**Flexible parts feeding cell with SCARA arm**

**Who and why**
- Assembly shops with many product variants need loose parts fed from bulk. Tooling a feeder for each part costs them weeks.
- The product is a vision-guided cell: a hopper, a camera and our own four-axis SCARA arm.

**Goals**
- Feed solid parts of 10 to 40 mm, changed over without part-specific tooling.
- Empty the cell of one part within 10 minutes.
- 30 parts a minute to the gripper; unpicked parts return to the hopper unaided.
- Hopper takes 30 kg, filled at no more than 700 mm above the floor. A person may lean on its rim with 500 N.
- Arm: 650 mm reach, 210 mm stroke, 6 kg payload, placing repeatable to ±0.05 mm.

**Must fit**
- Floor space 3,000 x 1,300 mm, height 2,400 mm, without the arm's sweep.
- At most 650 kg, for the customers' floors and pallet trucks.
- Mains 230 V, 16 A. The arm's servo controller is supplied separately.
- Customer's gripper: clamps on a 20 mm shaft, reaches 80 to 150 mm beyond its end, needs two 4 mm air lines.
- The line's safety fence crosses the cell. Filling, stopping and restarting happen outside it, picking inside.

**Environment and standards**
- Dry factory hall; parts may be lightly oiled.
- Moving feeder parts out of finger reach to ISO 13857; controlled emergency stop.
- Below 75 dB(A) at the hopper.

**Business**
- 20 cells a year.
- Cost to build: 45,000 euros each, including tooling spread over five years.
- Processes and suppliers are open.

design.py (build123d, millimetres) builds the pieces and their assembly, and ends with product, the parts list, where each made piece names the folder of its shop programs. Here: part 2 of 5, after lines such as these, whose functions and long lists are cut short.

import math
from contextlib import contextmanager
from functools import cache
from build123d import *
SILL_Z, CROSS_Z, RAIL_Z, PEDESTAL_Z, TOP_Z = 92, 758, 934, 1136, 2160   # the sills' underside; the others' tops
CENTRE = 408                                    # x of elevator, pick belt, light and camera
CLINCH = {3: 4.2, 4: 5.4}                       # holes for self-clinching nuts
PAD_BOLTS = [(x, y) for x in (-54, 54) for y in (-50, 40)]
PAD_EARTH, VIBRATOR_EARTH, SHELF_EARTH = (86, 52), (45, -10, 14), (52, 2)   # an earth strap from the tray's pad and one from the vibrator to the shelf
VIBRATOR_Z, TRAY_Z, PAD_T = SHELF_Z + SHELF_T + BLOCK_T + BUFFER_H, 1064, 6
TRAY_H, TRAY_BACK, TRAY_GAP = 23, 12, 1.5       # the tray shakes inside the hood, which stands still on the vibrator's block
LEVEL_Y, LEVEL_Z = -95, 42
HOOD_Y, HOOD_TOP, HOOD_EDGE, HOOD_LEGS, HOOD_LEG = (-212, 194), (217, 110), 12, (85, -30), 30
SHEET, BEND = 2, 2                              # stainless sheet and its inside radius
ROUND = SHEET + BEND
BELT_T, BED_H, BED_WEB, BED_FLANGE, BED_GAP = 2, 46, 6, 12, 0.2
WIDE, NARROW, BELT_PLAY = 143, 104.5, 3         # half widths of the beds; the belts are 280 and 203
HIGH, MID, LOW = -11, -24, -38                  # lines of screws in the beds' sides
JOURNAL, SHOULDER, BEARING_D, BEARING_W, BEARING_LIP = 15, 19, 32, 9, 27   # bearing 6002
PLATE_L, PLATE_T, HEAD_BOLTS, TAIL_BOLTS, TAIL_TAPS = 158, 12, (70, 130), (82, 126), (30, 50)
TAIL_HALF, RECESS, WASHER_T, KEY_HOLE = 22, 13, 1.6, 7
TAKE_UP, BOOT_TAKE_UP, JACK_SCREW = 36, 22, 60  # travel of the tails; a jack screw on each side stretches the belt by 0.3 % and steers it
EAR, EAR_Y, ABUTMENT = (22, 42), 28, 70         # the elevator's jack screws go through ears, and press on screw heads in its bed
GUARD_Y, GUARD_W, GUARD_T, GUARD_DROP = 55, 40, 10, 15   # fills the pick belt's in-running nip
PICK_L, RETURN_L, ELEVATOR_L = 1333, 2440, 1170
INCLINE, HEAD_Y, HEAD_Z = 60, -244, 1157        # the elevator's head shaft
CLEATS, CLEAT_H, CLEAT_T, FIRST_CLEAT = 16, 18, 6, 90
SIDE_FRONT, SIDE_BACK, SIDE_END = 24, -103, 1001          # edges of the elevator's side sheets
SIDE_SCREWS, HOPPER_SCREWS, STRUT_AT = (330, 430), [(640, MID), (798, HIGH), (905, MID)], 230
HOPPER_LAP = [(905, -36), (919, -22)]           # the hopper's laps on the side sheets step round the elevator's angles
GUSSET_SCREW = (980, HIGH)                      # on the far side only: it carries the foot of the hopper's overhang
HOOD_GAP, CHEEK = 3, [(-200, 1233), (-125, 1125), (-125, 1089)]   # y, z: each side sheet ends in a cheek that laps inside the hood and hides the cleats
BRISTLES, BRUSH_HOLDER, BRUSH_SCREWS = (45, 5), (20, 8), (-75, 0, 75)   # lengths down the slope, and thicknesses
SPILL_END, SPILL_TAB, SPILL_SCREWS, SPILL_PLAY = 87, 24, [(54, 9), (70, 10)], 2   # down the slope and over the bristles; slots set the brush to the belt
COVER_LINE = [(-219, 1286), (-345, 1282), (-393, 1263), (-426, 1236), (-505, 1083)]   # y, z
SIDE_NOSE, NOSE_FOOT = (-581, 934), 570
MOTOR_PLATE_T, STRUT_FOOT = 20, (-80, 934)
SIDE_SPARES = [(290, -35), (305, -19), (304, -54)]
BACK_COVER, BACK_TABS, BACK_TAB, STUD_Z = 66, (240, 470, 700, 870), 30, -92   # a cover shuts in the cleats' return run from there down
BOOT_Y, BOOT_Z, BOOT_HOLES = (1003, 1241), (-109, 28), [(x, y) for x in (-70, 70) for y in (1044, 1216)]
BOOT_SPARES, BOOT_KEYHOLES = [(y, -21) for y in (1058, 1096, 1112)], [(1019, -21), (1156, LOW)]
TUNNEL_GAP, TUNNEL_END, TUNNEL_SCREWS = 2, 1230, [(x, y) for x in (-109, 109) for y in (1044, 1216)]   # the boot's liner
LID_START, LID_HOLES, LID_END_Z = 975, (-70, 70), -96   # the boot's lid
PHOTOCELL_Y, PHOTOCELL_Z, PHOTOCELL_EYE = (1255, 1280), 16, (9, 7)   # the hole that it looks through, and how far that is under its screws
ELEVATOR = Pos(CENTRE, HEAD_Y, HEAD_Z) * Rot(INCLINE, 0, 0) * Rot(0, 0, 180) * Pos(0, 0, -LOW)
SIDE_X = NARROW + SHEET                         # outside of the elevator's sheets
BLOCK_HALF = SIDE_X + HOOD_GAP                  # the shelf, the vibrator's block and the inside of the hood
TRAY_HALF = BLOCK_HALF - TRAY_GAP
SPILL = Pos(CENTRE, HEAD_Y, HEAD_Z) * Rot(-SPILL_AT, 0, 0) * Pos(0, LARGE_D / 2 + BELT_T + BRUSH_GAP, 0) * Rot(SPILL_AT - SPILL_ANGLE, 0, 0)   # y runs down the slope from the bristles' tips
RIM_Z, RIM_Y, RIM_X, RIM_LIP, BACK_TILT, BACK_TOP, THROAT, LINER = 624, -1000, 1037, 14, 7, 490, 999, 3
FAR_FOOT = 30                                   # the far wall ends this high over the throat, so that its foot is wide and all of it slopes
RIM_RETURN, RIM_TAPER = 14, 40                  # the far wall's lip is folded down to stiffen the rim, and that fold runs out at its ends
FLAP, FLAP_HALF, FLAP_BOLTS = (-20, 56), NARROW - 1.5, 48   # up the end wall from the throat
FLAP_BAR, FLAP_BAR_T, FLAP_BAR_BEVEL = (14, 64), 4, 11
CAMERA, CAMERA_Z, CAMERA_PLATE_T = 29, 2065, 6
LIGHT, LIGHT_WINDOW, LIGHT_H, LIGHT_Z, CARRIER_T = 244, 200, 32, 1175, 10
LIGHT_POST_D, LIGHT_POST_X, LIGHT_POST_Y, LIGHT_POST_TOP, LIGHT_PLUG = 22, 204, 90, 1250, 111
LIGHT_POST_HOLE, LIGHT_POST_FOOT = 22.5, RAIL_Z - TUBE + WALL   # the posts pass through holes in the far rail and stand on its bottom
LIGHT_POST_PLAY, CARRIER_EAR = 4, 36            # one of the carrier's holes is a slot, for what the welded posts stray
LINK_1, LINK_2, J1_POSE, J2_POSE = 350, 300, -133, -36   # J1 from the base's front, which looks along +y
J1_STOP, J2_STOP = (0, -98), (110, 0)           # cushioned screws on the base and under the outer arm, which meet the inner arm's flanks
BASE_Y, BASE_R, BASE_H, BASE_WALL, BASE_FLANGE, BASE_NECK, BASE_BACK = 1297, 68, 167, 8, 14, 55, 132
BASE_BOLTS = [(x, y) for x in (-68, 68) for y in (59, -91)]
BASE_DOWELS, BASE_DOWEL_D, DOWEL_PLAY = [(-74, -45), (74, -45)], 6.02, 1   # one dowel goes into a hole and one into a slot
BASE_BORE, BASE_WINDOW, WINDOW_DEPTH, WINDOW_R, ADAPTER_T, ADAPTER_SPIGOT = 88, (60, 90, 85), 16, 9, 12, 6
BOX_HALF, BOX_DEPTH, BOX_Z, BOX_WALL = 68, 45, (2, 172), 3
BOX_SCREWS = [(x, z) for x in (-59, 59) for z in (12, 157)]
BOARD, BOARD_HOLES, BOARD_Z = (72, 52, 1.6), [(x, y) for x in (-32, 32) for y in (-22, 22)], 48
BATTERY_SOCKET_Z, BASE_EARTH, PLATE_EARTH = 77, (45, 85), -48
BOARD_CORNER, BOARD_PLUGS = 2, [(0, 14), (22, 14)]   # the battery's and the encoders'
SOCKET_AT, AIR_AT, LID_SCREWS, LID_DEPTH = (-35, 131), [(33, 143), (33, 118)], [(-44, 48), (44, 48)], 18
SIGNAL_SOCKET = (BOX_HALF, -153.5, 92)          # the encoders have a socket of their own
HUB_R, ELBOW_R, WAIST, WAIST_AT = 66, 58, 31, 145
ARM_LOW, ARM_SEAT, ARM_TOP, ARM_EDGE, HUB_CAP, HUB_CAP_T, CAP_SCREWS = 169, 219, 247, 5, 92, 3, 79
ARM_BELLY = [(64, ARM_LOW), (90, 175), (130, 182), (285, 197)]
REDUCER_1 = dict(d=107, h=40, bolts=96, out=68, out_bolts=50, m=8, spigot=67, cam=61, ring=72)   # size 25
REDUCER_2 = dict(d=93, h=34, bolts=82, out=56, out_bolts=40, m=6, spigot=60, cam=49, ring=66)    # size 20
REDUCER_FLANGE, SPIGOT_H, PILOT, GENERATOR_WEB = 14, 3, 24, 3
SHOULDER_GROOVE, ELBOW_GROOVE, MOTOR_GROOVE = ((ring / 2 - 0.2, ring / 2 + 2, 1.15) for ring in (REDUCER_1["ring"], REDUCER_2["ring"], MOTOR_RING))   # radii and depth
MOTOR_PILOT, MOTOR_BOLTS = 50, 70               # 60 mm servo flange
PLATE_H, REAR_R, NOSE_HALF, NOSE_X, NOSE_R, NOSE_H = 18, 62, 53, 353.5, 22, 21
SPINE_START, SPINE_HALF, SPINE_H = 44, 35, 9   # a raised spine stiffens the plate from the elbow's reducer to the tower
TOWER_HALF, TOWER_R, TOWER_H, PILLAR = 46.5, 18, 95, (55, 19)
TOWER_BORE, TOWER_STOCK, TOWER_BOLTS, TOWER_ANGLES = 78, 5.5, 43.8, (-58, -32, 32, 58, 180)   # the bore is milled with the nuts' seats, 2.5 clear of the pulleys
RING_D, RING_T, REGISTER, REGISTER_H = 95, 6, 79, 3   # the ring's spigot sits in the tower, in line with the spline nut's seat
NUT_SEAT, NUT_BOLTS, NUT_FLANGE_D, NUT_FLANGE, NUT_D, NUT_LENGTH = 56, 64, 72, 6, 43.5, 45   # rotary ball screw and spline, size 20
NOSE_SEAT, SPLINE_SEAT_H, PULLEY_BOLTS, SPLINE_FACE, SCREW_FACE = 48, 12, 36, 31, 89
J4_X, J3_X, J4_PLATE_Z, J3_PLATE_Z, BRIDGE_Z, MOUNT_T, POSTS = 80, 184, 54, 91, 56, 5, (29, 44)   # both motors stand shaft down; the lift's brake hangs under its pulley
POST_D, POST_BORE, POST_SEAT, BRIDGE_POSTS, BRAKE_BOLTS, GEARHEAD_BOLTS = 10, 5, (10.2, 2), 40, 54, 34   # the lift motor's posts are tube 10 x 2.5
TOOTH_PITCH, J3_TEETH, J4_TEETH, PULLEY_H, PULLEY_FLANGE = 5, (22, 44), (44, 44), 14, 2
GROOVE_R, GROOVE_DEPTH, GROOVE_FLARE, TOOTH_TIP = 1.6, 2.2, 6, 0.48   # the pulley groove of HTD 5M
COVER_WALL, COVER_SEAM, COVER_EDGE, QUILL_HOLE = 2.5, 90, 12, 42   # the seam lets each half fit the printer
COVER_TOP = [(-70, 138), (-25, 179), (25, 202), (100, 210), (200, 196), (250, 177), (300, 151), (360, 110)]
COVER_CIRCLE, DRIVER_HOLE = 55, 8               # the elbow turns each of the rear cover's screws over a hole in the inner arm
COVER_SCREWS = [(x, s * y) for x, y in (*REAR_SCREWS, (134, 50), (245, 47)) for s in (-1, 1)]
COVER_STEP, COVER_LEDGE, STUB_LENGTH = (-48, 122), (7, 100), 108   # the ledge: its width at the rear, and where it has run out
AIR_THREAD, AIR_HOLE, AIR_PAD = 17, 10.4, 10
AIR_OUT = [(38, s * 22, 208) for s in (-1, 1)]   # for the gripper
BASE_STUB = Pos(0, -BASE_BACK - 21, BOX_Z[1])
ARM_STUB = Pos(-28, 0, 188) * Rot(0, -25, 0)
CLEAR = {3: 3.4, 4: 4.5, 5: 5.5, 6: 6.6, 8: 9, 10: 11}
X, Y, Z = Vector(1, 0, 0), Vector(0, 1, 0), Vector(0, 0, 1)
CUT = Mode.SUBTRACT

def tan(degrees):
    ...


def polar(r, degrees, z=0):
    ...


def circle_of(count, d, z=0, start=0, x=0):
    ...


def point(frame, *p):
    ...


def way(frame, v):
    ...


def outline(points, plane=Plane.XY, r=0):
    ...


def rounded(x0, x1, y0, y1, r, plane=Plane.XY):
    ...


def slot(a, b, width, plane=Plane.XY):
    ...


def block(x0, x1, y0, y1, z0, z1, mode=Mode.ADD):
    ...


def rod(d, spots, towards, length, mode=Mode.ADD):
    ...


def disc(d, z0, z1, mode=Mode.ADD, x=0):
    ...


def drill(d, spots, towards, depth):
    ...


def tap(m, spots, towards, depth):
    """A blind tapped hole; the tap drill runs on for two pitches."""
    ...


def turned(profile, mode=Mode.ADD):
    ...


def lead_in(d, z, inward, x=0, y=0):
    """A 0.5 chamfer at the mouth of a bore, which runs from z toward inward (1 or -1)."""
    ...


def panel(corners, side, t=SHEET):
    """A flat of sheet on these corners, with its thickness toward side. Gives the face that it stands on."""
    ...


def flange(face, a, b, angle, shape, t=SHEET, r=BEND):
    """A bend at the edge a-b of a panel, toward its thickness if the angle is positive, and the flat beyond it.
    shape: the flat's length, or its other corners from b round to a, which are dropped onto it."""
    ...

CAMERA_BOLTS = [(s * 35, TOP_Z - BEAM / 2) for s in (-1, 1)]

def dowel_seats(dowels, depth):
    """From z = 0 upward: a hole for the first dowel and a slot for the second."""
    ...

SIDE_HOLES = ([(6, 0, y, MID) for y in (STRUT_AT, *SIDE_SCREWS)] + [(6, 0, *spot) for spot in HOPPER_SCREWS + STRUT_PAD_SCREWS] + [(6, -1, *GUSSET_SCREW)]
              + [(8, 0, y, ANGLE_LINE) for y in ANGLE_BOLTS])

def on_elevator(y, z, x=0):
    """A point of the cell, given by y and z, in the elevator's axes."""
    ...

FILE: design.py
def make_elevator_side():
    edge = [on_elevator(*c) for c in (*COVER_LINE[:-1], SIDE_NOSE)]
    plumb = lambda c, z: (c.Y + (c.Z - z) * tan(INCLINE), z)
    cheek = [on_elevator(*c) for c in (*CHEEK[::-1], (COVER_LINE[0][0], CHEEK[0][1]))]
    level = lambda c, z: (c.Y + (z - c.Z) / tan(INCLINE), z)
    with BuildPart() as p:   # x is the elevator's Y, and y its Z; the seam over the cheek is 7 wide and 22 from the cleats (ISO 13857)
        extrude(outline([(c.Y, c.Z) for c in cheek + edge] + [plumb(edge[-1], SIDE_FRONT), (SIDE_END, SIDE_FRONT), (SIDE_END, SIDE_BACK), level(cheek[0], SIDE_BACK)]), SHEET)
        drill(BEARING_D + 2, [(0, LOW)], Z, SHEET)   # it comes off over the bearing
        drill(5, [(y, STUD_Z) for y in BACK_TABS], Z, SHEET)
        drill(CLEAR[6], [(y, LOW) for y in HEAD_BOLTS], Z, SHEET)
        for m, _, y, z in SIDE_HOLES:
            drill(CLEAR[m], [(y, z)], Z, SHEET)
        drill(CLEAR[4], [(c.Y, c.Z) for c in cover_screws()] + SIDE_SPARES, Z, SHEET)
        for y, z in SPILL_SCREWS:
            ends = [point(ELEVATOR.inverse() * SPILL, 0, y + s * SPILL_PLAY, z) for s in (-1, 1)]
            extrude(slot(*[(c.Y, c.Z) for c in ends], CLEAR[4]), SHEET, mode=CUT)
    return p.part


BRUSH_HALF, BRUSH_BOLTS = NARROW - ROUND, [Vector(x, BRISTLES[0] + BRUSH_HOLDER[0] / 2, -BRUSH_HOLDER[1]) for x in BRUSH_SCREWS]


def make_discharge_chute():
    x, start, z = BRUSH_HALF, BRISTLES[0], -BRUSH_HOLDER[1] - SHEET
    with BuildPart() as p:   # between the cheeks; its lip ends 5 over the tray's floor, well ahead of the rear wall
        slide = panel([(-x, start, z), (x, start, z), (x, SPILL_END, z), (-x, SPILL_END, z)], Z)
        drill(CLEAR[4], BRUSH_BOLTS, -Z, SHEET)
        for s in (-1, 1):
            flange(slide, (s * x, start, z), (s * x, SPILL_END, z), 90, SPILL_TAB)
            drill(CLINCH[4], [(s * NARROW, *spot) for spot in SPILL_SCREWS], X * -s, SHEET)
    return p.part


def cover_screws():
    line = [on_elevator(*c) for c in COVER_LINE]
    return [a + (b - a).normalized() * d - X.cross(b - a).normalized() * 15 for a, b, ds in ((line[0], line[1], (45, 63)), (line[3], line[4], (30, 145))) for d in ds]


def make_elevator_cover():
    line, x = [on_elevator(*c) for c in COVER_LINE], NARROW - ROUND
    runs = [(b - a).normalized() for a, b in zip(line, line[1:])]
    turns = [a.get_angle(b) for a, b in zip(runs, runs[1:])]
    setback = [0, *(ROUND * tan(t / 2) for t in turns), 0]
    flats = [(line[k] + runs[k] * setback[k], line[k + 1] - runs[k] * setback[k + 1]) for k in range(4)]
    with BuildPart() as p:   # drawn on its outer face
        a, b = flats[0]
        faces = [panel([a - X * x, a + X * x, b + X * x, b - X * x], -X.cross(runs[0]))]
        for k, turn in enumerate(turns):
            end = flats[k][1]
            faces.append(flange(faces[-1], end - X * x, end + X * x, turn, (flats[k + 1][1] - flats[k + 1][0]).length))
        for k, first, last in ((0, 0, 14), (3, 14, 0)):
            for s in (-1, 1):
                flange(faces[k], flats[k][0] + runs[k] * first + X * s * x, flats[k][1] - runs[k] * last + X * s * x, 90, 19)
        for s in (-1, 1):
            drill(CLINCH[4], [c + X * s * NARROW for c in cover_screws()], X * -s, SHEET)
    return p.part


BACK_Z = SIDE_BACK - BEND
LID_BOLTS = [(x, (LID_START + SIDE_END) / 2) for x in LID_HOLES]
LID_END_BOLTS = [Vector(x, BOOT_Y[1] + BEND, LID_END_Z) for x in LID_HOLES]


def make_elevator_back():
    x = SIDE_X - BEND
    with BuildPart() as p:   # its slotted tabs slide onto studs in the side sheets
        web = panel([(-x, BACK_COVER, BACK_Z), (x, BACK_COVER, BACK_Z), (x, SIDE_END, BACK_Z), (-x, SIDE_END, BACK_Z)], -Z)
        for s in (-1, 1):
            for y in BACK_TABS:
                flange(web, (s * x, y - BACK_TAB / 2, BACK_Z), (s * x, y + BACK_TAB / 2, BACK_Z), -90, 20)
                extrude(slot((y, STUD_Z), (y, STUD_Z + 20), CLEAR[5], Plane.YZ.offset(s * SIDE_X)), s * SHEET, mode=CUT)
        drill(CLINCH[4], [(*spot, BACK_Z) for spot in LID_BOLTS], -Z, SHEET)
    return p.part


def make_boot():
    x, (a, b), (back, front) = NARROW + PLATE_T - BEND, BOOT_Y, BOOT_Z
    with BuildPart() as p:   # it stays while the boot plates slide in it; keys reach their screws from outside
        face = panel([(-x, a, front), (x, a, front), (x, b, front), (-x, b, front)], Z)
        flange(face, (-x + 1, b, front), (x - 1, b, front), -90, front - back - BEND)
        drill(5, [(*spot, front) for spot in BOOT_HOLES], Z, SHEET)
        drill(4, [(*spot, front) for spot in TUNNEL_SCREWS], Z, SHEET)
        drill(CLEAR[4], LID_END_BOLTS, Y, SHEET)
        for s in (-1, 1):
            extrude(slot((s * (NARROW + PLATE_T / 2), LOW + EAR_Y), (s * x, LOW + EAR_Y), KEY_HOLE, Plane.XZ.offset(-b - BEND)), -SHEET, mode=CUT)
        for s in (-1, 1):
            flange(face, (s * x, a, front), (s * x, b - 1, front), -90, front - back - BEND)
            side, wall = Plane.YZ.offset(s * (x + BEND)), lambda spots: [(s * (x + BEND), y, z) for y, z in spots]
            extrude(slot((ELEVATOR_L - TAIL_TAPS[1] - BOOT_TAKE_UP / 2, LOW), (b - 12, LOW), CLEAR[5], side), s * SHEET, mode=CUT)
            extrude(slot(BOOT_KEYHOLES[0], Vector(BOOT_KEYHOLES[0]) - X * 9, CLEAR[5], side), s * SHEET, mode=CUT)
            drill(11, wall(BOOT_KEYHOLES), X * s, SHEET)
            drill(KEY_HOLE, wall([(ELEVATOR_L - y, LOW) for y in TAIL_BOLTS]), X * s, SHEET)
            drill(5, wall(BOOT_SPARES), X * s, SHEET)
    return p.part


TUNNEL_HALF, TUNNEL_ROOF, TUNNEL_LOW = NARROW - BELT_PLAY + TUNNEL_GAP, BELT_T + CLEAT_H + TUNNEL_GAP, 0.5


def make_boot_liner():
    x = NARROW + PLATE_T - BEND - 0.5
    with BuildPart() as p:   # a tunnel longer than the cleats' pitch: one cleat always shuts it, and lifts back what gets past the flap
        block(-x, x, BOOT_Y[0], TUNNEL_END, TUNNEL_LOW, BOOT_Z[1])
        block(-TUNNEL_HALF, TUNNEL_HALF, BOOT_Y[0], TUNNEL_END, TUNNEL_LOW, TUNNEL_ROOF, CUT)
        drill(2.8, TUNNEL_SCREWS, Z, BOOT_Z[1])
    return p.part


def make_boot_lid():
    x, end, z = NARROW + PLATE_T - 0.5, BOOT_Y[1] - BEND, BACK_Z - SHEET
    with BuildPart() as p:   # shuts the boot's back, and comes off for cleaning
        web = panel([(-x, LID_START, z), (x, LID_START, z), (x, end, z), (-x, end, z)], -Z)
        flange(web, (-x, end, z), (x, end, z), -90, 19)
        drill(CLEAR[4], [(*spot, z) for spot in LID_BOLTS], -Z, SHEET)
        drill(CLINCH[4], LID_END_BOLTS, -Y, SHEET)
    return p.part


HOOD_LIP, HOOD_HALF, HOOD_BOLT_Z = 24, BLOCK_HALF + SHEET, STRUT_FOOT[1] - TRAY_Z
HOOD_CORNER = [(77, HOOD_EDGE), (77, 52), (22, 109), (0, 122)]   # cut away over the cheeks, so that the hood lifts off past the elevator's plates
LEVEL_SCREWS = [(LEVEL_Y + y - sum(PHOTOCELL_Y) / 2, LEVEL_Z) for y in PHOTOCELL_Y]


def hood_wall(drop):
    """The corners of a side wall with its two legs, under the hood's bend or that much lower."""
    (a, b), (rear, front), foot = HOOD_Y, HOOD_TOP, HOOD_BOLT_Z - 13
    slope = math.degrees(math.atan2(rear - front, b - a))
    down = Vector(0, -math.sin(math.radians(slope)), -math.cos(math.radians(slope))) * (BEND + drop)
    legs = [(y + s * HOOD_LEG / 2, z) for y in HOOD_LEGS for s, z in ((1, HOOD_EDGE), (1, foot), (-1, foot), (-1, HOOD_EDGE))]
    edge = [(b - 0.5, HOOD_EDGE), *legs, *[(a - 0.5 + y, z) for y, z in HOOD_CORNER]]
    return [Vector(0, a, rear) + down, Vector(0, b, front) + down, *[Vector(0, y, z) for y, z in edge]]


def make_hood():
    x, (a, b), (rear, front) = HOOD_HALF - ROUND, HOOD_Y, HOOD_TOP
    with BuildPart() as p:   # z = 0 is the tray's underside; the far side is too tall for the brake, and is welded on
        top = panel([(-x, a, rear), (x, a, rear), (x, b, front), (-x, b, front)], Z)
        flange(top, (-x, a, rear), (-x, b, front), -90, hood_wall(0)[2:])
        flange(top, (x, a, rear), (x, b, front), -90, HOOD_LIP)
        drill(CLEAR[6], [(-HOOD_HALF, y, HOOD_BOLT_Z) for y in HOOD_LEGS], X, SHEET)
    return p.part


def make_hood_side():
    with BuildPart() as p:   # x is the cell's y
        extrude(outline([(c.Y, c.Z) for c in hood_wall(HOOD_LIP)]), SHEET, dir=Z)
        drill(CLEAR[6], [(y, HOOD_BOLT_Z) for y in HOOD_LEGS], Z, SHEET)
        drill(CLINCH[3], LEVEL_SCREWS, Z, SHEET)
        drill(PHOTOCELL_EYE[0], [(LEVEL_Y, LEVEL_Z - PHOTOCELL_EYE[1])], Z, SHEET)
    return p.part


def make_tray():
    x, (a, b), low = TRAY_HALF - ROUND, HOOD_Y, ROUND + 1.5
    with BuildPart() as p:   # its low rear wall lies behind the discharge chute, out of the parts' way
        floor = panel([(-x, a + ROUND), (x, a + ROUND), (x, b), (-x, b)], Z)
        for s in (-1, 1):
            flange(floor, (s * x, a + ROUND + 1), (s * x, b), 90, [(0, b, TRAY_H), (0, a + (TRAY_H - TRAY_BACK) / tan(INCLINE), TRAY_H), (0, a, TRAY_BACK), (0, a, low)])
        flange(floor, (1 - x, a + ROUND), (x - 1, a + ROUND), 90, [(s * (x + 1.5), a, z) for s, z in ((1, low), (1, TRAY_BACK), (-1, TRAY_BACK), (-1, low))])
    return p.part


def make_tray_pad():
    with BuildPart() as p:   # it reaches to the tray's side walls, so that the floor doesn't bend at the weld
        extrude(rounded(ROUND + 1 - TRAY_HALF, TRAY_HALF - ROUND - 1, -80, 70, 6), PAD_T)
        extrude(rounded(-80, 80, -36, 26, 10), PAD_T, mode=CUT)
        drill(5, [*PAD_BOLTS, PAD_EARTH], Z, PAD_T)
    return p.part


# The hopper's corners, on its inside and in the cell's axes. Its panels meet in open corner welds.
BACK_X, HOPPER_FACE = -SIDE_X - ROUND * (1 + math.sin(math.radians(BACK_TILT))), SIDE_FRONT + 1
THROAT_NEAR, THROAT_FAR = point(ELEVATOR, SIDE_X, THROAT, HOPPER_FACE), point(ELEVATOR, BACK_X, THROAT, HOPPER_FACE)
BACK_PEAK = point(ELEVATOR, BACK_X, BACK_TOP, HOPPER_FACE)
RIM_NEAR, RIM_FAR = Vector(THROAT_NEAR.X, RIM_Y, RIM_Z), Vector(RIM_X, RIM_Y, RIM_Z)


def at_rim(x, z):
    """Where the elevator's plane Z = z meets the rim's height, at the cell's x."""
    top = point(ELEVATOR, CENTRE - x, 0, z)
    return Vector(x, top.Y - (top.Z - RIM_Z) / tan(INCLINE), RIM_Z)


RIM_BACK, RIM_ROOT = at_rim(RIM_X, HOPPER_FACE - (RIM_X - THROAT_FAR.X) * tan(BACK_TILT)), at_rim(THROAT_NEAR.X, HOPPER_FACE)
HOPPER_MIDDLE = (THROAT_FAR + RIM_NEAR + RIM_FAR + RIM_BACK) / 4
UP_END, UP_BACK, FOOT_Z = (RIM_NEAR - THROAT_NEAR).normalized(), way(ELEVATOR, -Y), THROAT_FAR.Z + FAR_FOOT
THROAT_SIDE = THROAT_NEAR + X * 2 * SIDE_X
FOOT_END, FOOT_BACK = (THROAT_SIDE + up * (FAR_FOOT / up.Z) for up in (UP_END, UP_BACK))
BACK_FOOT = THROAT_FAR + UP_BACK * (FAR_FOOT + (RIM_Z - FOOT_Z) * (THROAT_FAR.X - THROAT_SIDE.X) / (RIM_X - THROAT_SIDE.X)) / UP_BACK.Z
# Each wall: its corners, and the liner's screws, as shares of its first three corners.
HOPPER = {"near": ([THROAT_NEAR, RIM_NEAR, RIM_ROOT], [(0.12, 0.78), (0.1, 0.33), (0.45, 0.42), (0.78, 0.08)]),
          "end": ([THROAT_NEAR, RIM_NEAR, RIM_FAR, FOOT_END, THROAT_SIDE], [(0.11, 0.81), (0.11, 0.38), (0.11, 0.03), (0.5, 0.43), (0.46, -0.05)]),
          "far": ([FOOT_END, RIM_FAR, RIM_BACK, BACK_FOOT, FOOT_BACK], [(0.08, 0.82), (0.08, 0.4), (0.08, 0.1), (0.68, 0.13)]),
          "back": ([BACK_FOOT, RIM_BACK, BACK_PEAK], [(0.1, 0.06), (0.1, 0.44), (0.1, 0.82), (0.48, 0.06), (0.46, 0.44)])}
FLAP_SCREWS = [THROAT_NEAR + UP_END * FLAP_BOLTS + X * x for x in (40, 173)]


def inward(wall):
    a, b, c = HOPPER[wall][0][:3]
    normal = (b - a).cross(c - a).normalized()
    return normal if normal.dot(HOPPER_MIDDLE - a) > 0 else -normal


def liner_screws(wall):
    (a, b, c, *_), shares = HOPPER[wall]
    return [a * u + b * v + c * (1 - u - v) for u, v in shares] + (FLAP_SCREWS if wall == "end" else [])


def rim_lip(face, a, b, wall):
    inset = (b - a).normalized() * 3
    return flange(face, a + inset, b - inset, inward(wall).get_angle(Z), RIM_LIP)


def make_hopper_near_wall():
    lap = [at_rim(THROAT_NEAR.X, HOPPER_LAP[0][1]), *[point(ELEVATOR, SIDE_X, *c) for c in (*HOPPER_LAP, (THROAT, HOPPER_LAP[1][1]))]]
    with BuildPart() as p:
        face = panel([THROAT_NEAR, RIM_NEAR, *lap], -X)
        rim_lip(face, RIM_NEAR, RIM_ROOT, "near")
        drill(CLEAR[5], liner_screws("near"), -X, SHEET)
        drill(CLEAR[6], [point(ELEVATOR, SIDE_X, *spot) for spot in HOPPER_SCREWS], -X, SHEET)
    return p.part


def rim_wall(wall, a, b):
    with BuildPart() as p:
        lip = rim_lip(panel(HOPPER[wall][0], -inward(wall)), a, b, wall)
        if wall == "far":
            start, end = (Vector(v) for v in lip.edges().sort_by(Axis.X)[-1].vertices().sort_by(Axis.Y))
            down = -Z * (ROUND + RIM_RETURN)
            flange(lip, start, end, 90, [end - Y * RIM_TAPER + down, start + Y * RIM_TAPER + down])
        drill(CLEAR[5], liner_screws(wall), -inward(wall), SHEET)
    return p.part


def make_hopper_end_wall():
    return rim_wall("end", RIM_NEAR, RIM_FAR)


def make_hopper_far_wall():
    return rim_wall("far", RIM_FAR, RIM_BACK)


def make_hopper_back_wall():
    start, end = HOPPER_SCREWS[0][0] - 60, HOPPER_LAP[1][0]
    lap = [point(ELEVATOR, BACK_X, *c) for c in (*HOPPER_LAP[::-1], (start, HOPPER_LAP[0][1]))]
    with BuildPart() as p:
        face = panel(HOPPER["back"][0], -inward("back"))
        flange(face, point(ELEVATOR, BACK_X, start, HOPPER_FACE), point(ELEVATOR, BACK_X, end, HOPPER_FACE), 90 + BACK_TILT, lap)
        drill(CLEAR[5], liner_screws("back"), -inward("back"), SHEET)
        drill(CLEAR[6], [point(ELEVATOR, -SIDE_X, *spot) for spot in HOPPER_SCREWS], X, SHEET)
    return p.part


def make_hopper_gusset():
    under, edge = FOOT_Z - SHEET * inward("far").Z, HOPPER_LAP[1][1]
    corner = point(ELEVATOR, -SIDE_X, THROAT, edge)
    level = lambda start, up: start + up * ((under - start.Z) / up.Z)
    with BuildPart() as p:   # under the far wall's foot; it laps the elevator's side sheet, and is screwed through it to the bed
        panel([THROAT_SIDE, level(THROAT_SIDE, UP_END), level(corner, UP_BACK), corner], X)
        drill(CLEAR[6], [point(ELEVATOR, -SIDE_X, *GUSSET_SCREW)], X, SHEET)
    return p.part


def wall_plane(wall):
    a, b = HOPPER[wall][0][:2]
    return Plane(a, x_dir=(b - a).normalized(), z_dir=inward(wall))


def on_wall(wall, spots):
    return [Vector(*tuple(wall_plane(wall).to_local_coords(c))[:2]) for c in spots]


def liner_outline(wall, edges):
    """The wall's outline with each edge set in: by a length, or, where a wall is named, until the two liners meet."""
    corners = on_wall(wall, HOPPER[wall][0][:len(edges)])
    sides, lines = list(zip(corners, corners[1:] + corners[:1])), []
    up = sum((a.cross(b) for a, b in sides), Vector()).normalized()
    for (a, b), edge in zip(sides, edges):
        inset = LINER * tan(inward(wall).get_angle(inward(edge)) / 2) + 0.2 if edge in HOPPER else edge
        along = (b - a).normalized()
        lines.append((a + up.cross(along) * inset, along))
    return [a + u * ((b - a).cross(v).Z / u.cross(v).Z) for (a, u), (b, v) in zip(lines[-1:] + lines, lines)]


def liner(wall, corners, cut_out=None):
    with BuildPart() as p:   # quiets the parts and spares the walls
        extrude(outline(corners), LINER, dir=Z)
        if cut_out:
            extrude(cut_out, LINER, dir=Z, mode=CUT)
        drill(CLEAR[5], on_wall(wall, liner_screws(wall)), Z, LINER)
    return p.part


RIM_GAP = 4.5
FLAP_PLACE = Plane(THROAT_NEAR + X * SIDE_X, x_dir=UP_END, z_dir=inward("end")).location
FLAP_HOLES = [point(FLAP_PLACE.inverse(), c) for c in FLAP_SCREWS]


def make_near_liner():
    return liner("near", liner_outline("near", ["end", RIM_GAP, 0]))


def make_end_liner():
    room = on_wall("end", [point(FLAP_PLACE, x, y, 0) for x, y in ((-9, SIDE_X), (FLAP[1] + 0.3, SIDE_X), (FLAP[1] + 0.3, -SIDE_X), (-9, -SIDE_X))])
    return liner("end", liner_outline("end", ["near", RIM_GAP, "far", SHEET + 0.2, 0]), outline(room))


def make_far_liner():
    return liner("far", liner_outline("far", ["end", RIM_GAP, "back", 0]))


def make_back_liner():
    nose = on_wall("back", [point(ELEVATOR, x - SIDE_X, y, HOPPER_FACE) for x, y in ((-1, BACK_TOP - 20), (-1, NOSE_FOOT), (10, NOSE_FOOT), (10, BACK_TOP - 20))])
    return liner("back", liner_outline("back", ["far", RIM_GAP, -6]), outline(nose))   # it reaches over the side sheet's edge, below that sheet's nose


def make_throat_flap():
    with BuildPart() as p:   # closes the throat from side to side; it ends just over the belt, and each cleat bends it aside
        extrude(rounded(*FLAP, -FLAP_HALF, FLAP_HALF, 1), LINER)
        drill(CLEAR[5], FLAP_HOLES, Z, LINER)
    return p.part


def make_flap_bar():
    (a, b), t = FLAP_BAR, FLAP_BAR_T
    with BuildPart() as p:   # clamps the flap's whole width; parts slide over its bevel
        extrude(outline([(a, t), (a, 1.5), (a + 1.5, 0), (b, 0), (b, 0.5), (b - FLAP_BAR_BEVEL, t)], Plane.XZ), FLAP_HALF, both=True)
        drill(CLEAR[5], FLAP_HOLES, Z, t)
    return p.part


# ---------------------------------------------------------------- light and camera
LIGHT_SCREWS = [(x * LIGHT_PLUG, y * LIGHT_PLUG) for x in (-1, 1) for y in (-1, 1)]
CARRIER_Y = LIGHT / 2 + 2
CAMERA_SCREWS = [(x, CAMERA_Z + z) for x in (-10, 10) for z in (10, 24)]


def make_light_carrier():
    y, ear, notch = CARRIER_Y, LIGHT_POST_X + CARRIER_EAR, LIGHT_POST_X + 10
    with BuildPart() as p:
        extrude(outline([(-y, -y), (ear, -y), (ear, -56), (notch, -56), (notch, 56), (ear, 56), (ear, y), (-y, y)], r=5), CARRIER_T)
        extrude(rounded(-LIGHT_WINDOW / 2, LIGHT_WINDOW / 2, -LIGHT_WINDOW / 2, LIGHT_WINDOW / 2, 5), CARRIER_T, mode=CUT)
        drill(LIGHT_POST_HOLE, [(LIGHT_POST_X, -LIGHT_POST_Y)], Z, CARRIER_T)
        extrude(slot(*[(LIGHT_POST_X, LIGHT_POST_Y + s * LIGHT_POST_PLAY) for s in (-1, 1)], LIGHT_POST_HOLE), CARRIER_T, mode=CUT)
        drill(CLEAR[4], LIGHT_SCREWS, Z, CARRIER_T)
        drill(14, [(LIGHT_PLUG + 5, 0)], Z, CARRIER_T)
        drill(6, [(ear, s * LIGHT_POST_Y, CARRIER_T / 2) for s in (-1, 1)], -X, CARRIER_EAR - 8)   # the set screws press across the slot
    return p.part


def make_camera_bracket():
    with BuildPart() as p:   # y = 0 is the top of the beam
        extrude(outline([(-52, 0), (-52, -44), (-19, -94), (19, -94), (52, -44), (52, 0)], r=4), CAMERA_PLATE_T)
        drill(CLEAR[4], [(x, z - TOP_Z) for x, z in CAMERA_BOLTS], Z, CAMERA_PLATE_T)
        drill(CLEAR[3], [(x, z - TOP_Z) for x, z in CAMERA_SCREWS], Z, CAMERA_PLATE_T)
    return p.part


# ---------------------------------------------------------------- SCARA: castings
STOCK = 3   # on the machined faces of the sand castings


def base_plan(inset, back):
    with BuildSketch(Plane.XY.offset(-STOCK)) as s:
        Circle(BASE_R - inset)
        with Locations((0, -back / 2)):
            Rectangle(2 * (BASE_NECK - inset), back)
        fillet([v for v in s.vertices() if v.Y < -10 and (inset or v.Y > -100)], 10)
    return s.sketch


@cache
def base_core():
    plan = base_plan(BASE_WALL, BASE_BACK - 10)
    with BuildPart() as p:   # the hollow, and its print under the foot
        extrude(plan, BASE_H - BASE_FLANGE + STOCK, taper=1.5)
        fillet(p.edges().group_by(Axis.Z)[-1], 5)
        extrude(plan, 50, dir=-Z, taper=3)
    return p.part


@cache
def base_casting():
    with BuildPart() as p:
        extrude(base_plan(0, BASE_BACK), BASE_H + 2 * STOCK, taper=1)
        extrude(rounded(-BOX_HALF - 2, BOX_HALF + 2, -BASE_BACK - 5, -BASE_BACK + 11, 4, Plane.XY.offset(-STOCK)), BASE_H + 2 * STOCK, taper=1)
        fillet([e for e in p.edges() if e.length > BASE_H and abs(e.center().X) < BASE_NECK + 1 and -BASE_BACK < e.center().Y < -100], 3)
        extrude(rounded(-84, 84, -107, 76, 12, Plane.XY.offset(-STOCK)), BASE_FLANGE + STOCK, taper=2)
        fillet([e for e in p.edges().filter_by_position(Axis.Z, BASE_FLANGE - 0.1, BASE_FLANGE + 0.1) if abs(e.center().X) < BASE_R and -100 < e.center().Y < BASE_R], 3)
        add(base_core(), mode=CUT)
    return p.part

def make_arm_base():
    w, h, z = BASE_WINDOW
    with BuildPart() as p:
        add(base_casting())
        split(bisect_by=Plane.XY, keep=Keep.TOP)
        split(bisect_by=Plane.XY.offset(BASE_H), keep=Keep.BOTTOM)
        split(bisect_by=Plane.XZ.offset(BASE_BACK), keep=Keep.BOTTOM)
        disc(BASE_BORE, BASE_H - BASE_FLANGE - 1, BASE_H, CUT)
        lead_in(BASE_BORE, BASE_H, -1)
        drill(5, circle_of(8, REDUCER_1["bolts"], BASE_H, 22.5), -Z, BASE_FLANGE + 1)
        drill(CLEAR[10], BASE_BOLTS, Z, BASE_FLANGE)
        dowel_seats(BASE_DOWELS, BASE_FLANGE)
        drill(10, [(*J1_STOP, BASE_H)], -Z, BASE_FLANGE + 1)
        extrude(rounded(-w / 2, w / 2, z - h / 2, z + h / 2, WINDOW_R, Plane.XZ.offset(BASE_BACK)), -WINDOW_DEPTH, mode=CUT)
        drill(4, [(x, -BASE_BACK, z) for x, z in BOX_SCREWS], Y, 11)
        tap(5, [(BASE_EARTH[0], -BASE_BACK, BASE_EARTH[1])], Y, 9)
    return p.part


def arm_plan(inset, z):
    """The inner arm from above: two bosses and the hollow arcs between them."""
    waist, ends = Vector(WAIST_AT, WAIST - inset), []
    for x, r in ((0, HUB_R), (LINK_1, ELBOW_R)):
        hollow = ((x - WAIST_AT) ** 2 + WAIST ** 2 - r ** 2) / (2 * (r - WAIST))
        ends.append(Vector(x, 0) + Vector(WAIST_AT - x, WAIST + hollow).normalized() * (r - inset))
    with BuildSketch(Plane.XY.offset(z)) as s:
        with BuildLine():
            TangentArc(waist, ends[0], tangent=(-1, 0))
            TangentArc(waist, ends[1], tangent=(1, 0))
            mirror(about=Plane.XZ)
            for end, tip in zip(ends, (inset - HUB_R, LINK_1 + ELBOW_R - inset)):
                ThreePointArc(end, (tip, 0), (end.X, -end.Y))
        make_face()
    return s.sketch


ARM_PARTING, HUB_POCKET, ELBOW_POCKET, HUB_WEB, ELBOW_WEB = ARM_TOP - ARM_EDGE, REDUCER_1["d"] + 5, REDUCER_2["d"] + 5, 16, 12
HUB_SINK, ELBOW_SINK, CAP_THREAD = 14, 12, 7
ARM_WALL, ARM_HOLLOW, CORE_PRINTS, PRINT_FOOT = 8, (68, 286), [(108, 28), (240, 32)], ARM_LOW - 20   # a closed box, whose core stands on two prints (x, diameter)


def under_belly(rise=0):
    """All that lies under the inner arm's belly, or under a curve that much higher."""
    curve, low = [(x, z + rise) for x, z in ARM_BELLY], ARM_LOW - 25
    with BuildSketch(Plane.XZ) as s:
        with BuildLine():
            Spline(*curve, tangents=((1, 0.3), (1, 0)), tangent_scalars=(1, 1))
            Polyline(curve[-1], (420, curve[-1][1]), (420, low), (curve[0][0], low), curve[0])
        make_face()
    return Solid.extrude(s.sketch.face().moved(Pos(0, HUB_R + 5, 0)), -Y * 2 * (HUB_R + 5))


@cache
def inner_arm_core():
    with BuildSketch(Plane.XY.offset(ARM_TOP - ARM_WALL)) as plan:
        add(arm_plan(ARM_WALL, 0))
        add(rounded(*ARM_HOLLOW, -80, 80, 1), mode=Mode.INTERSECT)
        fillet([v for v in plan.vertices() if abs(v.X - WAIST_AT) > 1], 8)
    with BuildPart() as p:
        add(Solid.extrude_taper(plan.sketch.face(), -Z * (ARM_TOP - ARM_LOW), 1.5))
        add(under_belly(ARM_WALL), mode=CUT)
        fillet([e for face in (p.faces().sort_by(Axis.Z)[0], p.faces().sort_by(Axis.Z)[-1]) for e in face.edges()], 4)
        for x, d in CORE_PRINTS:
            add(Solid.make_cone(d / 2 - 2, d / 2 + 1, ARM_SEAT - PRINT_FOOT, Plane((x, 0, PRINT_FOOT))))
    return p.part


@cache
def inner_arm_casting():
    with BuildPart() as p:
        extrude(arm_plan(0, ARM_PARTING), ARM_EDGE, dir=Z, taper=1.5)
        fillet(p.edges().group_by(Axis.Z)[-1], ARM_EDGE - 1)
        extrude(arm_plan(0, ARM_PARTING), ARM_PARTING - ARM_LOW, dir=-Z, taper=1.5)
        add(under_belly(), mode=CUT)
        turned([(0, ARM_LOW), (HUB_POCKET / 2 - 2, ARM_LOW), (HUB_POCKET / 2 - 3.5, ARM_SEAT - 7), (HUB_POCKET / 2 - 7.5, ARM_SEAT - STOCK), (0, ARM_SEAT - STOCK)], CUT)
        add(inner_arm_core(), mode=CUT)
    return p.part


def make_inner_arm():
    with BuildPart() as p:
        add(inner_arm_casting())
        disc(HUB_POCKET, ARM_LOW - 1, ARM_SEAT, CUT)
        drill(HUB_SINK, circle_of(8, REDUCER_1["out_bolts"], ARM_SEAT + HUB_WEB), Z, ARM_TOP - ARM_SEAT)
        disc(HUB_CAP, ARM_TOP - HUB_CAP_T, ARM_TOP, CUT)
        disc(ELBOW_POCKET, ARM_SEAT, ARM_TOP, CUT, LINK_1)
        drill(PILOT, [(0, 0, ARM_LOW), (LINK_1, 0, ARM_LOW)], Z, ARM_TOP - ARM_LOW)
        lead_in(PILOT, ARM_SEAT, 1)
        lead_in(PILOT, ARM_SEAT, -1, LINK_1)
        drill(CLEAR[8], circle_of(8, REDUCER_1["out_bolts"], ARM_SEAT), Z, HUB_WEB)
        drill(CLEAR[6], circle_of(8, REDUCER_2["out_bolts"], ARM_SEAT, x=LINK_1), -Z, 20)
        drill(ELBOW_SINK, circle_of(8, REDUCER_2["out_bolts"], ARM_SEAT - ELBOW_WEB, x=LINK_1), -Z, 20)
        disc(DRIVER_HOLE, ARM_LOW, ARM_TOP, CUT, LINK_1 - COVER_CIRCLE)
        tap(3, circle_of(3, CAP_SCREWS, ARM_TOP - HUB_CAP_T, 60), -Z, CAP_THREAD)
    return p.part


def plate_plan(inset, z):
    lean = math.degrees(math.asin((REAR_R - NOSE_HALF) / LINK_2))
    start = polar(REAR_R - inset, 90 - lean)
    nose = Vector(NOSE_X - inset, start.Y - (NOSE_X - inset - start.X) * tan(lean))
    with BuildSketch(Plane.XY.offset(z)) as s:
        with BuildLine():
            Polyline((start.X, -start.Y), (nose.X, -nose.Y), nose, start)
            ThreePointArc(start, (inset - REAR_R, 0), (start.X, -start.Y))
        make_face()
        fillet(s.vertices().group_by(Axis.X)[-1], NOSE_R - inset)
    return s.sketch


FACED_TO, MOTOR_THREAD, TOWER_THREAD = 34, 11, 10
COVER_HOLE, COVER_SINK, POST_FOOT = 4.2, (7.5, 4), PLATE_H - POST_SEAT[1]
MOTOR_POSTS = {x: [Vector(x + a * POSTS[0], b * POSTS[1], POST_FOOT) for a in (-1, 1) for b in (-1, 1)] for x in (J4_X, J3_X)}
TOWER_SCREWS = [polar(TOWER_BOLTS, a) for a in TOWER_ANGLES]
SPLINE_TAPS, POST_TAPS = circle_of(6, NUT_BOLTS, x=LINK_2), [c - Z * POST_FOOT for posts in MOTOR_POSTS.values() for c in posts]


def tower_stump():
    """The spine and the tower's square, whose corners are the screws' bosses, both as high as the tower."""
    with BuildSketch(Plane.XY.offset(PLATE_H)) as s:
        add(rounded(SPINE_START, LINK_2, -SPINE_HALF, SPINE_HALF, 8))
        add(rounded(LINK_2 - TOWER_HALF, LINK_2 + TOWER_HALF, -TOWER_HALF, TOWER_HALF, TOWER_R))
        fillet([v for v in s.vertices() if abs(v.X - LINK_2 + TOWER_HALF) < 2 and abs(v.Y) > SPINE_HALF - 1], 5)
    return Solid.extrude_taper(s.sketch.face(), Z * (TOWER_H - PLATE_H + STOCK), 1)


def over_spine():
    """The room over the spine and in the tower. It leaves a wall round the front of the quill and a pillar behind it; the belts pass between them."""
    with BuildSketch() as s:
        add(outline([(0, -REAR_R), (0, REAR_R), (-LINK_2, REAR_R), (-LINK_2, -REAR_R)]))
        add(rounded(-PILLAR[0], -1, -PILLAR[1], PILLAR[1], 6), mode=CUT)
        Circle(TOWER_BORE / 2 - TOWER_STOCK)
        fillet([v for v in s.vertices() if math.hypot(v.X, v.Y) < TOWER_BORE / 2 and abs(v.Y) > 1], 5)
    room = Solid.extrude_taper(s.sketch.face().moved(Pos(LINK_2, 0, PLATE_H + SPINE_H)), Z * TOWER_H, -1)
    return room.fillet(3, room.edges().group_by(Axis.Z)[0])


@cache
def arm_plate_casting():
    with BuildPart() as p:
        extrude(plate_plan(0, PLATE_H), PLATE_H + STOCK, dir=-Z, taper=2)
        extrude(plate_plan(0, PLATE_H), STOCK, dir=Z, taper=2)
        extrude(rounded(FACED_TO - 1.5, NOSE_X + 10, PLATE_H, PLATE_H + 10, 2.2, Plane.XZ), REAR_R, both=True, mode=CUT)
        add(tower_stump())
        fillet(p.faces().filter_by_position(Axis.Z, PLATE_H - 0.1, PLATE_H + 0.1).sort_by(SortBy.AREA)[-1].inner_wires()[0].edges(), 2.5)
        add(over_spine(), mode=CUT)
    return p.part


def seal_groove(groove, z, inward):
    a, b, floor = *groove[:2], z + inward * groove[2]
    turned([(a, z), (b, z), (b, floor), (a, floor)], CUT)


def make_outer_arm_plate():
    with BuildPart() as p:
        add(arm_plate_casting())
        split(bisect_by=Plane.XY, keep=Keep.TOP)
        split(bisect_by=Plane.XY.offset(TOWER_H), keep=Keep.BOTTOM)
        block(-REAR_R - 1, FACED_TO + 1, -REAR_R - 1, REAR_R + 1, PLATE_H, PLATE_H + STOCK, CUT)
        disc(TOWER_BORE, PLATE_H, TOWER_H, CUT, LINK_2)
        disc(MOTOR_PILOT, 0, PLATE_H, CUT)
        disc(REDUCER_2["spigot"], 0, SPIGOT_H, CUT)
        disc(NOSE_SEAT, 0, PLATE_H, CUT, LINK_2)
        disc(NUT_SEAT, PLATE_H - SPLINE_SEAT_H, PLATE_H, CUT, LINK_2)
        disc(REGISTER, TOWER_H - REGISTER_H, TOWER_H, CUT, LINK_2)
        lead_in(REDUCER_2["spigot"], 0, 1)
        lead_in(MOTOR_PILOT, PLATE_H, -1)
        lead_in(NOSE_SEAT, 0, 1, LINK_2)
        lead_in(NUT_SEAT, PLATE_H, -1, LINK_2)
        seal_groove(ELBOW_GROOVE, 0, 1)
        seal_groove(MOTOR_GROOVE, PLATE_H, -1)
        tap(5, circle_of(4, MOTOR_BOLTS, PLATE_H, 45), -Z, MOTOR_THREAD)
        drill(5, circle_of(8, REDUCER_2["bolts"], 0, 22.5), Z, PLATE_H)
        drill(4, SPLINE_TAPS + POST_TAPS, Z, PLATE_H)
        drill(POST_SEAT[0], MOTOR_POSTS[J4_X] + MOTOR_POSTS[J3_X], Z, POST_SEAT[1])
        drill(10, [J2_STOP], Z, PLATE_H + SPINE_H)
        tap(5, [(PLATE_EARTH, 0, PLATE_H)], -Z, MOTOR_THREAD)
        tap(4, [c + Vector(LINK_2, 0, TOWER_H) for c in TOWER_SCREWS], -Z, TOWER_THREAD)
        drill(COVER_HOLE, COVER_SCREWS, Z, PLATE_H)
        drill(COVER_SINK[0], COVER_SCREWS, Z, COVER_SINK[1])
    return p.part


# ---------------------------------------------------------------- SCARA: turned and cut pieces
ADAPTER_OUTSIDE = [(BASE_BORE / 2 - 0.52, -ADAPTER_SPIGOT), (BASE_BORE / 2 - 0.02, 0.5 - ADAPTER_SPIGOT), (BASE_BORE / 2 - 0.02, 0), (REDUCER_1["d"] / 2, 0), (REDUCER_1["d"] / 2, ADAPTER_T)]
ADAPTER_SEAT = REDUCER_1["spigot"] / 2
ADAPTER_INSIDE = [(ADAPTER_SEAT + 0.5, ADAPTER_T), (ADAPTER_SEAT, ADAPTER_T - 0.5), (ADAPTER_SEAT, ADAPTER_T - SPIGOT_H), (MOTOR_PILOT / 2, ADAPTER_T - SPIGOT_H), (MOTOR_PILOT / 2, -ADAPTER_SPIGOT)]


def make_motor_adapter():
    top, low = ADAPTER_T, -ADAPTER_SPIGOT
    with BuildPart() as p:
        turned(ADAPTER_OUTSIDE + ADAPTER_INSIDE)
        lead_in(MOTOR_PILOT, low, 1)
        seal_groove(SHOULDER_GROOVE, top, -1)
        seal_groove(MOTOR_GROOVE, low, 1)
        drill(CLEAR[5], circle_of(8, REDUCER_1["bolts"], 0, 22.5), Z, top)
        tap(5, circle_of(4, MOTOR_BOLTS, low, 45), Z, 10.5)
    return p.part


def make_hub_cap():
    with BuildPart() as p:
        disc(HUB_CAP - 0.6, 0, HUB_CAP_T)
        with Locations(*circle_of(3, CAP_SCREWS, HUB_CAP_T, 60)):
            CounterSinkHole(CLEAR[3] / 2, 3.4, 3, 90)
    return p.part


NOSE_CONE = [(16, -NOSE_H), (19, 4 - NOSE_H), (25, -5), (26, -1)]
NOSE_SPIGOT = [(NOSE_SEAT / 2 - 0.46, 5), (NOSE_SEAT / 2 + 0.04, 4.5), (NOSE_SEAT / 2 + 0.04, 0), (26, 0)]   # pressed into the plate, up to its shoulder
NOSE_BORE = [(18, 5), (18, -13), (11, -13), (11, -NOSE_H)]


def make_quill_nose():
    with BuildPart() as p:
        turned(NOSE_CONE + NOSE_SPIGOT[::-1] + NOSE_BORE)
    return p.part


RING_OUTSIDE = [(REGISTER / 2 - 0.51, 0.5 - REGISTER_H), (REGISTER / 2 - 0.01, 1 - REGISTER_H), (REGISTER / 2 - 0.01, 0), (RING_D / 2, 0), (RING_D / 2, RING_T)]
RING_INSIDE = [(NUT_SEAT / 2 + 0.5, RING_T), (NUT_SEAT / 2, RING_T - 0.5), (NUT_SEAT / 2, 0.5 - REGISTER_H)]


def make_nut_ring():
    with BuildPart() as p:
        turned(RING_OUTSIDE + RING_INSIDE)
        drill(4, circle_of(6, NUT_BOLTS, RING_T), -Z, RING_T + REGISTER_H)
        drill(CLEAR[4], TOWER_SCREWS, Z, RING_T)
    return p.part


def tip_radius(teeth):
    return round(teeth * TOOTH_PITCH / math.pi - 1.14, 1) / 2


def toothed(teeth, z0, z1):
    """Each gap has a round root, flanks that open outward, and rounded tips."""
    r = tip_radius(teeth)
    centre = X * (r - GROOVE_DEPTH + GROOVE_R)
    flanks = [centre + polar(GROOVE_R, s * (90 + GROOVE_FLARE)) for s in (-1, 1)]
    with BuildSketch(mode=Mode.PRIVATE) as gap:
        with BuildLine():
            ThreePointArc(flanks[0], centre - X * GROOVE_R, flanks[1])
            Polyline(flanks[1], flanks[1] + polar(2, GROOVE_FLARE), flanks[0] + polar(2, -GROOVE_FLARE), flanks[0])
        make_face()
    with BuildSketch(Plane.XY.offset(z0)) as s:
        Circle(r)
        with PolarLocations(0, teeth):
            add(gap.sketch, mode=CUT)
        fillet([v for v in s.vertices() if math.hypot(v.X, v.Y) > r - 0.01], TOOTH_TIP)
    extrude(s.sketch, z1 - z0)


def nut_pulley(teeth):
    with BuildPart() as p:   # its flange lies on the nut
        disc(2 * (tip_radius(teeth) + PULLEY_FLANGE), 0, PULLEY_FLANGE)
        toothed(teeth, PULLEY_FLANGE, PULLEY_H)
        disc(PILOT, 0, PULLEY_H, CUT)
        drill(CLEAR[5], circle_of(4, PULLEY_BOLTS, start=45), Z, PULLEY_H)
    return p.part


def make_spline_pulley():
    return nut_pulley(J4_TEETH[1])


def make_screw_pulley():
    return nut_pulley(J3_TEETH[1])


def motor_mount(bore, m, bolts):
    a, b = POSTS
    extrude(rounded(-a - 9, a + 9, -b - 6, b + 6, 5), MOUNT_T)
    disc(bore + 0.2, 0, MOUNT_T, CUT)
    drill(CLEAR[m], circle_of(4, bolts, start=45), Z, MOUNT_T)
    for x in (-a, a):   # the slots set the belt's tension
        for y in (-b, b):
            extrude(slot((x - 1.5, y), (x + 1.5, y), CLEAR[4]), MOUNT_T, mode=CUT)


def make_lift_motor_mount():
    with BuildPart() as p:
        motor_mount(MOTOR_PILOT, 4, MOTOR_BOLTS)
        drill(4, [(0, s * BRIDGE_POSTS) for s in (-1, 1)], Z, MOUNT_T)
    return p.part


def make_roll_motor_mount():
    with BuildPart() as p:
        motor_mount(26, 3, GEARHEAD_BOLTS)
    return p.part


def make_brake_bridge():
    with BuildPart() as p:
        extrude(outline([(-9, -BRIDGE_POSTS - 7), (9, -BRIDGE_POSTS - 7), (33, -8), (33, 8), (9, BRIDGE_POSTS + 7), (-9, BRIDGE_POSTS + 7), (-33, 8), (-33, -8)], r=4), MOUNT_T)
        disc(23, 0, MOUNT_T, CUT)
        drill(CLEAR[4], [(0, s * BRIDGE_POSTS) for s in (-1, 1)], Z, MOUNT_T)
        drill(3, circle_of(2, BRAKE_BOLTS), Z, MOUNT_T)
    return p.part


def spacer(length, bore=CLEAR[4]):
    with BuildPart() as p:
        disc(POST_D, 0, length)
        disc(bore, 0, length, CUT)
    return p.part


def make_lift_motor_post():
    return spacer(J3_PLATE_Z - POST_FOOT, POST_BORE)


def make_roll_motor_post():
    return spacer(J4_PLATE_Z - POST_FOOT)


def make_guard_post():
    return spacer(GUARD_DROP)


def make_brake_post():
    return spacer(J3_PLATE_Z - BRIDGE_Z - MOUNT_T)


# ---------------------------------------------------------------- SCARA: covers
def above(points, half):
    """All that lies over a curve seen from the side."""
    with BuildSketch(Plane.XZ) as s:
        with BuildLine():
            Spline(*points)
            Polyline(points[-1], (points[-1][0], 260), (points[0][0], 260), points[0])
        make_face()
    return Solid.extrude(s.sketch.face().moved(Pos(0, half, 0)), -Y * 2 * half)


def cover_body(inset):
    channel = [(x, z - 1.1 * inset) for x, z in ((110, 216), (200, 189), (250, 169), (300, 142), (335, 133))]
    with BuildPart() as p:
        extrude(plate_plan(inset, PLATE_H), 220, dir=Z, taper=1)
        add(above([(x, z - 1.2 * inset) for x, z in COVER_TOP], 80), mode=CUT)
        chamfer(max(p.faces(), key=lambda f: f.center().Z).edges(), COVER_EDGE - 0.6 * inset)
        x, z = COVER_STEP[0] + inset, COVER_STEP[1] - inset / 2
        extrude(outline([(-70, z - 16), (x, z), (x + 4, 220), (-70, 220)], Plane.XZ), REAR_R, both=True, mode=CUT)
        r, (width, end) = REAR_R - inset, COVER_LEDGE
        with BuildSketch(Plane.XY.offset(COVER_STEP[1] - inset)):
            Rectangle(2 * end, 2 * end)
            Circle(r - width, mode=CUT)
            Polygon((0, width - r), (end, -r), (end, r), (0, r - width), align=None, mode=CUT)
        extrude(amount=100, mode=CUT)
        add(above(channel, 40) & Solid.extrude(slot((140, 0), (LINK_2, 0), 48 + 2 * inset).face(), Z * 250), mode=CUT)
    return p.part


@cache
def arm_cover():
    at, up = ARM_STUB.position, way(ARM_STUB, Z)
    with BuildPart() as room:
        add(cover_body(COVER_WALL))
        rod(40, [at - up * 6], up, 30, CUT)
        rod(38, [at - up * 6], -up, 25)
        drill(20, AIR_OUT, -Z, AIR_PAD)
        for x, y in COVER_SCREWS:
            wall = Vector(min(x, 0), y).normalized() * 6
            extrude(slot((x, y), Vector(x, y) + wall, 10, Plane.XY.offset(PLATE_H)), 16, mode=CUT)
    with BuildPart() as p:
        add(cover_body(0))
        rod(43, [at], -up, 22)
        drill(43.5, [at], up, 30)
        rod(17, AIR_OUT, -Z, 7)
        add(room.part, mode=CUT)
        drill(AIR_HOLE, AIR_OUT, -Z, AIR_PAD)
        drill(25.4, [at], -up, 8)
        disc(QUILL_HOLE, TOWER_H, 200, CUT, LINK_2)
        drill(2.8, [(x, y, PLATE_H) for x, y in COVER_SCREWS], Z, 14)
    return p.part


def make_rear_cover():
    with BuildPart() as p:
        add(arm_cover())
        split(bisect_by=Plane.YZ.offset(COVER_SEAM - 0.2), keep=Keep.BOTTOM)
    return p.part


def make_front_cover():
    with BuildPart() as p:
        add(arm_cover())
        split(bisect_by=Plane.YZ.offset(COVER_SEAM + 0.2), keep=Keep.TOP)
    return p.part


BOX_FRONT, BOARD_BOSS = -BASE_BACK - BOX_DEPTH, 8


def make_connector_box():
    (low, top), inner = BOX_Z, BOX_FRONT + BOX_WALL
    with BuildPart() as p:   # in the base's axes
        extrude(rounded(-BOX_HALF, BOX_HALF, low, top, 6, Plane.XZ.offset(BASE_BACK)), BOX_DEPTH)
        fillet(p.faces().sort_by(Axis.Y)[0].edges(), 3)
        extrude(rounded(-BOX_HALF + BOX_WALL, BOX_HALF - BOX_WALL, low + BOX_WALL, top - 6, 3, Plane.XZ.offset(BASE_BACK)), BOX_DEPTH - BOX_WALL, mode=CUT)
        rod(14, [(x, inner, z) for x, z in BOX_SCREWS], Y, BOX_DEPTH - BOX_WALL)
        rod(7, [(x, inner, BOARD_Z + z) for x, z in BOARD_HOLES] + [(x, inner, z) for x, z in LID_SCREWS], Y, BOARD_BOSS)
        drill(CLEAR[4], [(x, BOX_FRONT, z) for x, z in BOX_SCREWS], Y, BOX_DEPTH)
        drill(8, [(x, BOX_FRONT, z) for x, z in BOX_SCREWS], Y, 7)
        drill(2.3, [(x, inner + BOARD_BOSS, BOARD_Z + z) for x, z in BOARD_HOLES], -Y, 9.5)
        drill(2.3, [(x, BOX_FRONT, z) for x, z in LID_SCREWS], Y, BOX_WALL + BOARD_BOSS)
        drill(AIR_HOLE, [(x, BOX_FRONT, z) for x, z in AIR_AT] + [(0, BOX_FRONT, BATTERY_SOCKET_Z)], Y, BOX_WALL)
        drill(32.4, [(SOCKET_AT[0], BOX_FRONT, SOCKET_AT[1])], Y, BOX_WALL)
        drill(25.4, [SIGNAL_SOCKET], -X, BOX_WALL)
        drill(25.4, [BASE_STUB.position], -Z, 6)
    return p.part


BATTERY = (58, 31, 15)


def make_battery_lid():
    w, h, d = BATTERY
    with BuildPart() as p:   # z = 0 lies on the box
        extrude(rounded(-51, 51, -38, 40, 8), LID_DEPTH, taper=6)
        fillet(p.faces().sort_by(Axis.Z)[-1].edges(), 3)
        extrude(rounded(-36, 36, -33, 36, 4), LID_DEPTH - 2.5, mode=CUT)
        extrude(rounded(-w / 2 - 2.3, w / 2 + 2.3, -h / 2 - 2.3, h / 2 + 2.3, 1), LID_DEPTH - 2.5)
        block(-w / 2 - 0.3, w / 2 + 0.3, -h / 2 - 0.3, h / 2 + 0.3, 0, d + 0.3, CUT)
        block(-4, 4, 0, h, 0, 8, CUT)
        drill(3.3, [(x, 0) for x, _ in LID_SCREWS], Z, LID_DEPTH)
        drill(6.4, [(x, 0, 5) for x, _ in LID_SCREWS], Z, LID_DEPTH)
    return p.part


def make_arm_board():
    w, h, t = BOARD
    with BuildPart() as p:   # the encoders' battery backup
        extrude(rounded(-w / 2, w / 2, -h / 2, h / 2, BOARD_CORNER), t)
        drill(3.2, BOARD_HOLES, Z, t)
    return p.part


# ---------------------------------------------------------------- bought: arm
MOTOR_400, MOTOR_200, MOTOR_100 = dict(length=112, shaft=14, out=30, key=5, tapped=5), dict(length=80, shaft=11, out=44, key=4), dict(length=140, shaft=10, out=28, key=3)


def flatted(d, z0, z1, mode=Mode.ADD):
    """A shaft or bore with a flat 1 deep, toward +x."""
    with BuildSketch(Plane.XY.offset(z0)) as s:
        Circle(d / 2)
        split(bisect_by=Plane.YZ.offset(d / 2 - 1), keep=Keep.BOTTOM)
    extrude(s.sketch, z1 - z0, mode=mode)


def rotor_room(length, shaft, **_):
    disc(shaft + 1.2, -length + 8, 4, CUT)
    disc(2 * shaft + 0.2, -length + 23.9, -11.9, CUT)


def rotor(length, shaft, out, key, tapped=None):
    with BuildPart() as p:   # with its key DIN 6885, and a tapped end or a flat for set screws
        disc(shaft + 1, -length + 8.5, 3)
        disc(2 * shaft, -length + 24, -12)
        block(-shaft / 2 - 0.39 * key, 0, -key / 2, key / 2, 9, 25)
        if tapped:
            disc(shaft, 3, out)
            drill(tapped, [(0, 0, out)], -Z, 12)
        else:
            flatted(shaft, 3, out)
    return p.part


def keyed_bore(z0, z1, shaft, key, **_):
    disc(shaft, z0, z1, CUT)
    block(-shaft / 2 - 0.45 * key, 0, -key / 2, key / 2, z0, z1, CUT)


def servo(motor, hole):
    length = motor["length"]
    with BuildPart() as p:   # 60 mm flange on z = 0, encoder on its tail, the sockets for power and encoder toward +x
        extrude(rounded(-30, 30, -30, 30, 6), -7)
        extrude(outline([tuple(c)[:2] for c in circle_of(8, 64.8, start=22.5)]), -length + 18)
        disc(54, -length, -length + 18)
        disc(MOTOR_PILOT - 0.04, 0, 2.8)
        block(28, 39, -8, 8, -42, -24)
        block(26, 37, -8, 8, -length + 21, -length + 33)
        drill(hole, circle_of(4, MOTOR_BOLTS, start=45), -Z, 7)
        rotor_room(**motor)
    return p.part


def make_joint_motor():
    return servo(MOTOR_400, CLEAR[5])


def make_joint_motor_rotor():
    return rotor(**MOTOR_400)


def make_lift_motor():
    return servo(MOTOR_200, 4)


def make_lift_motor_rotor():
    return rotor(**MOTOR_200)


def make_roll_motor():
    length = MOTOR_100["length"]
    with BuildPart() as p:   # gearhead, motor, brake and encoder, one behind the other
        disc(42, -45, 0)
        extrude(rounded(-20, 20, -20, 20, 5, Plane.XY.offset(-45)), 61 - length)
        disc(38, -length, 16 - length)
        disc(25.96, 0, 2.8)
        block(-7, 7, 19, 29, -92, -66)
        block(-7, 7, 19, 27, -117, -105)
        drill(3, circle_of(4, GEARHEAD_BOLTS, start=45), -Z, 8)
        rotor_room(**MOTOR_100)
    return p.part


def make_roll_motor_output():
    return rotor(**MOTOR_100)
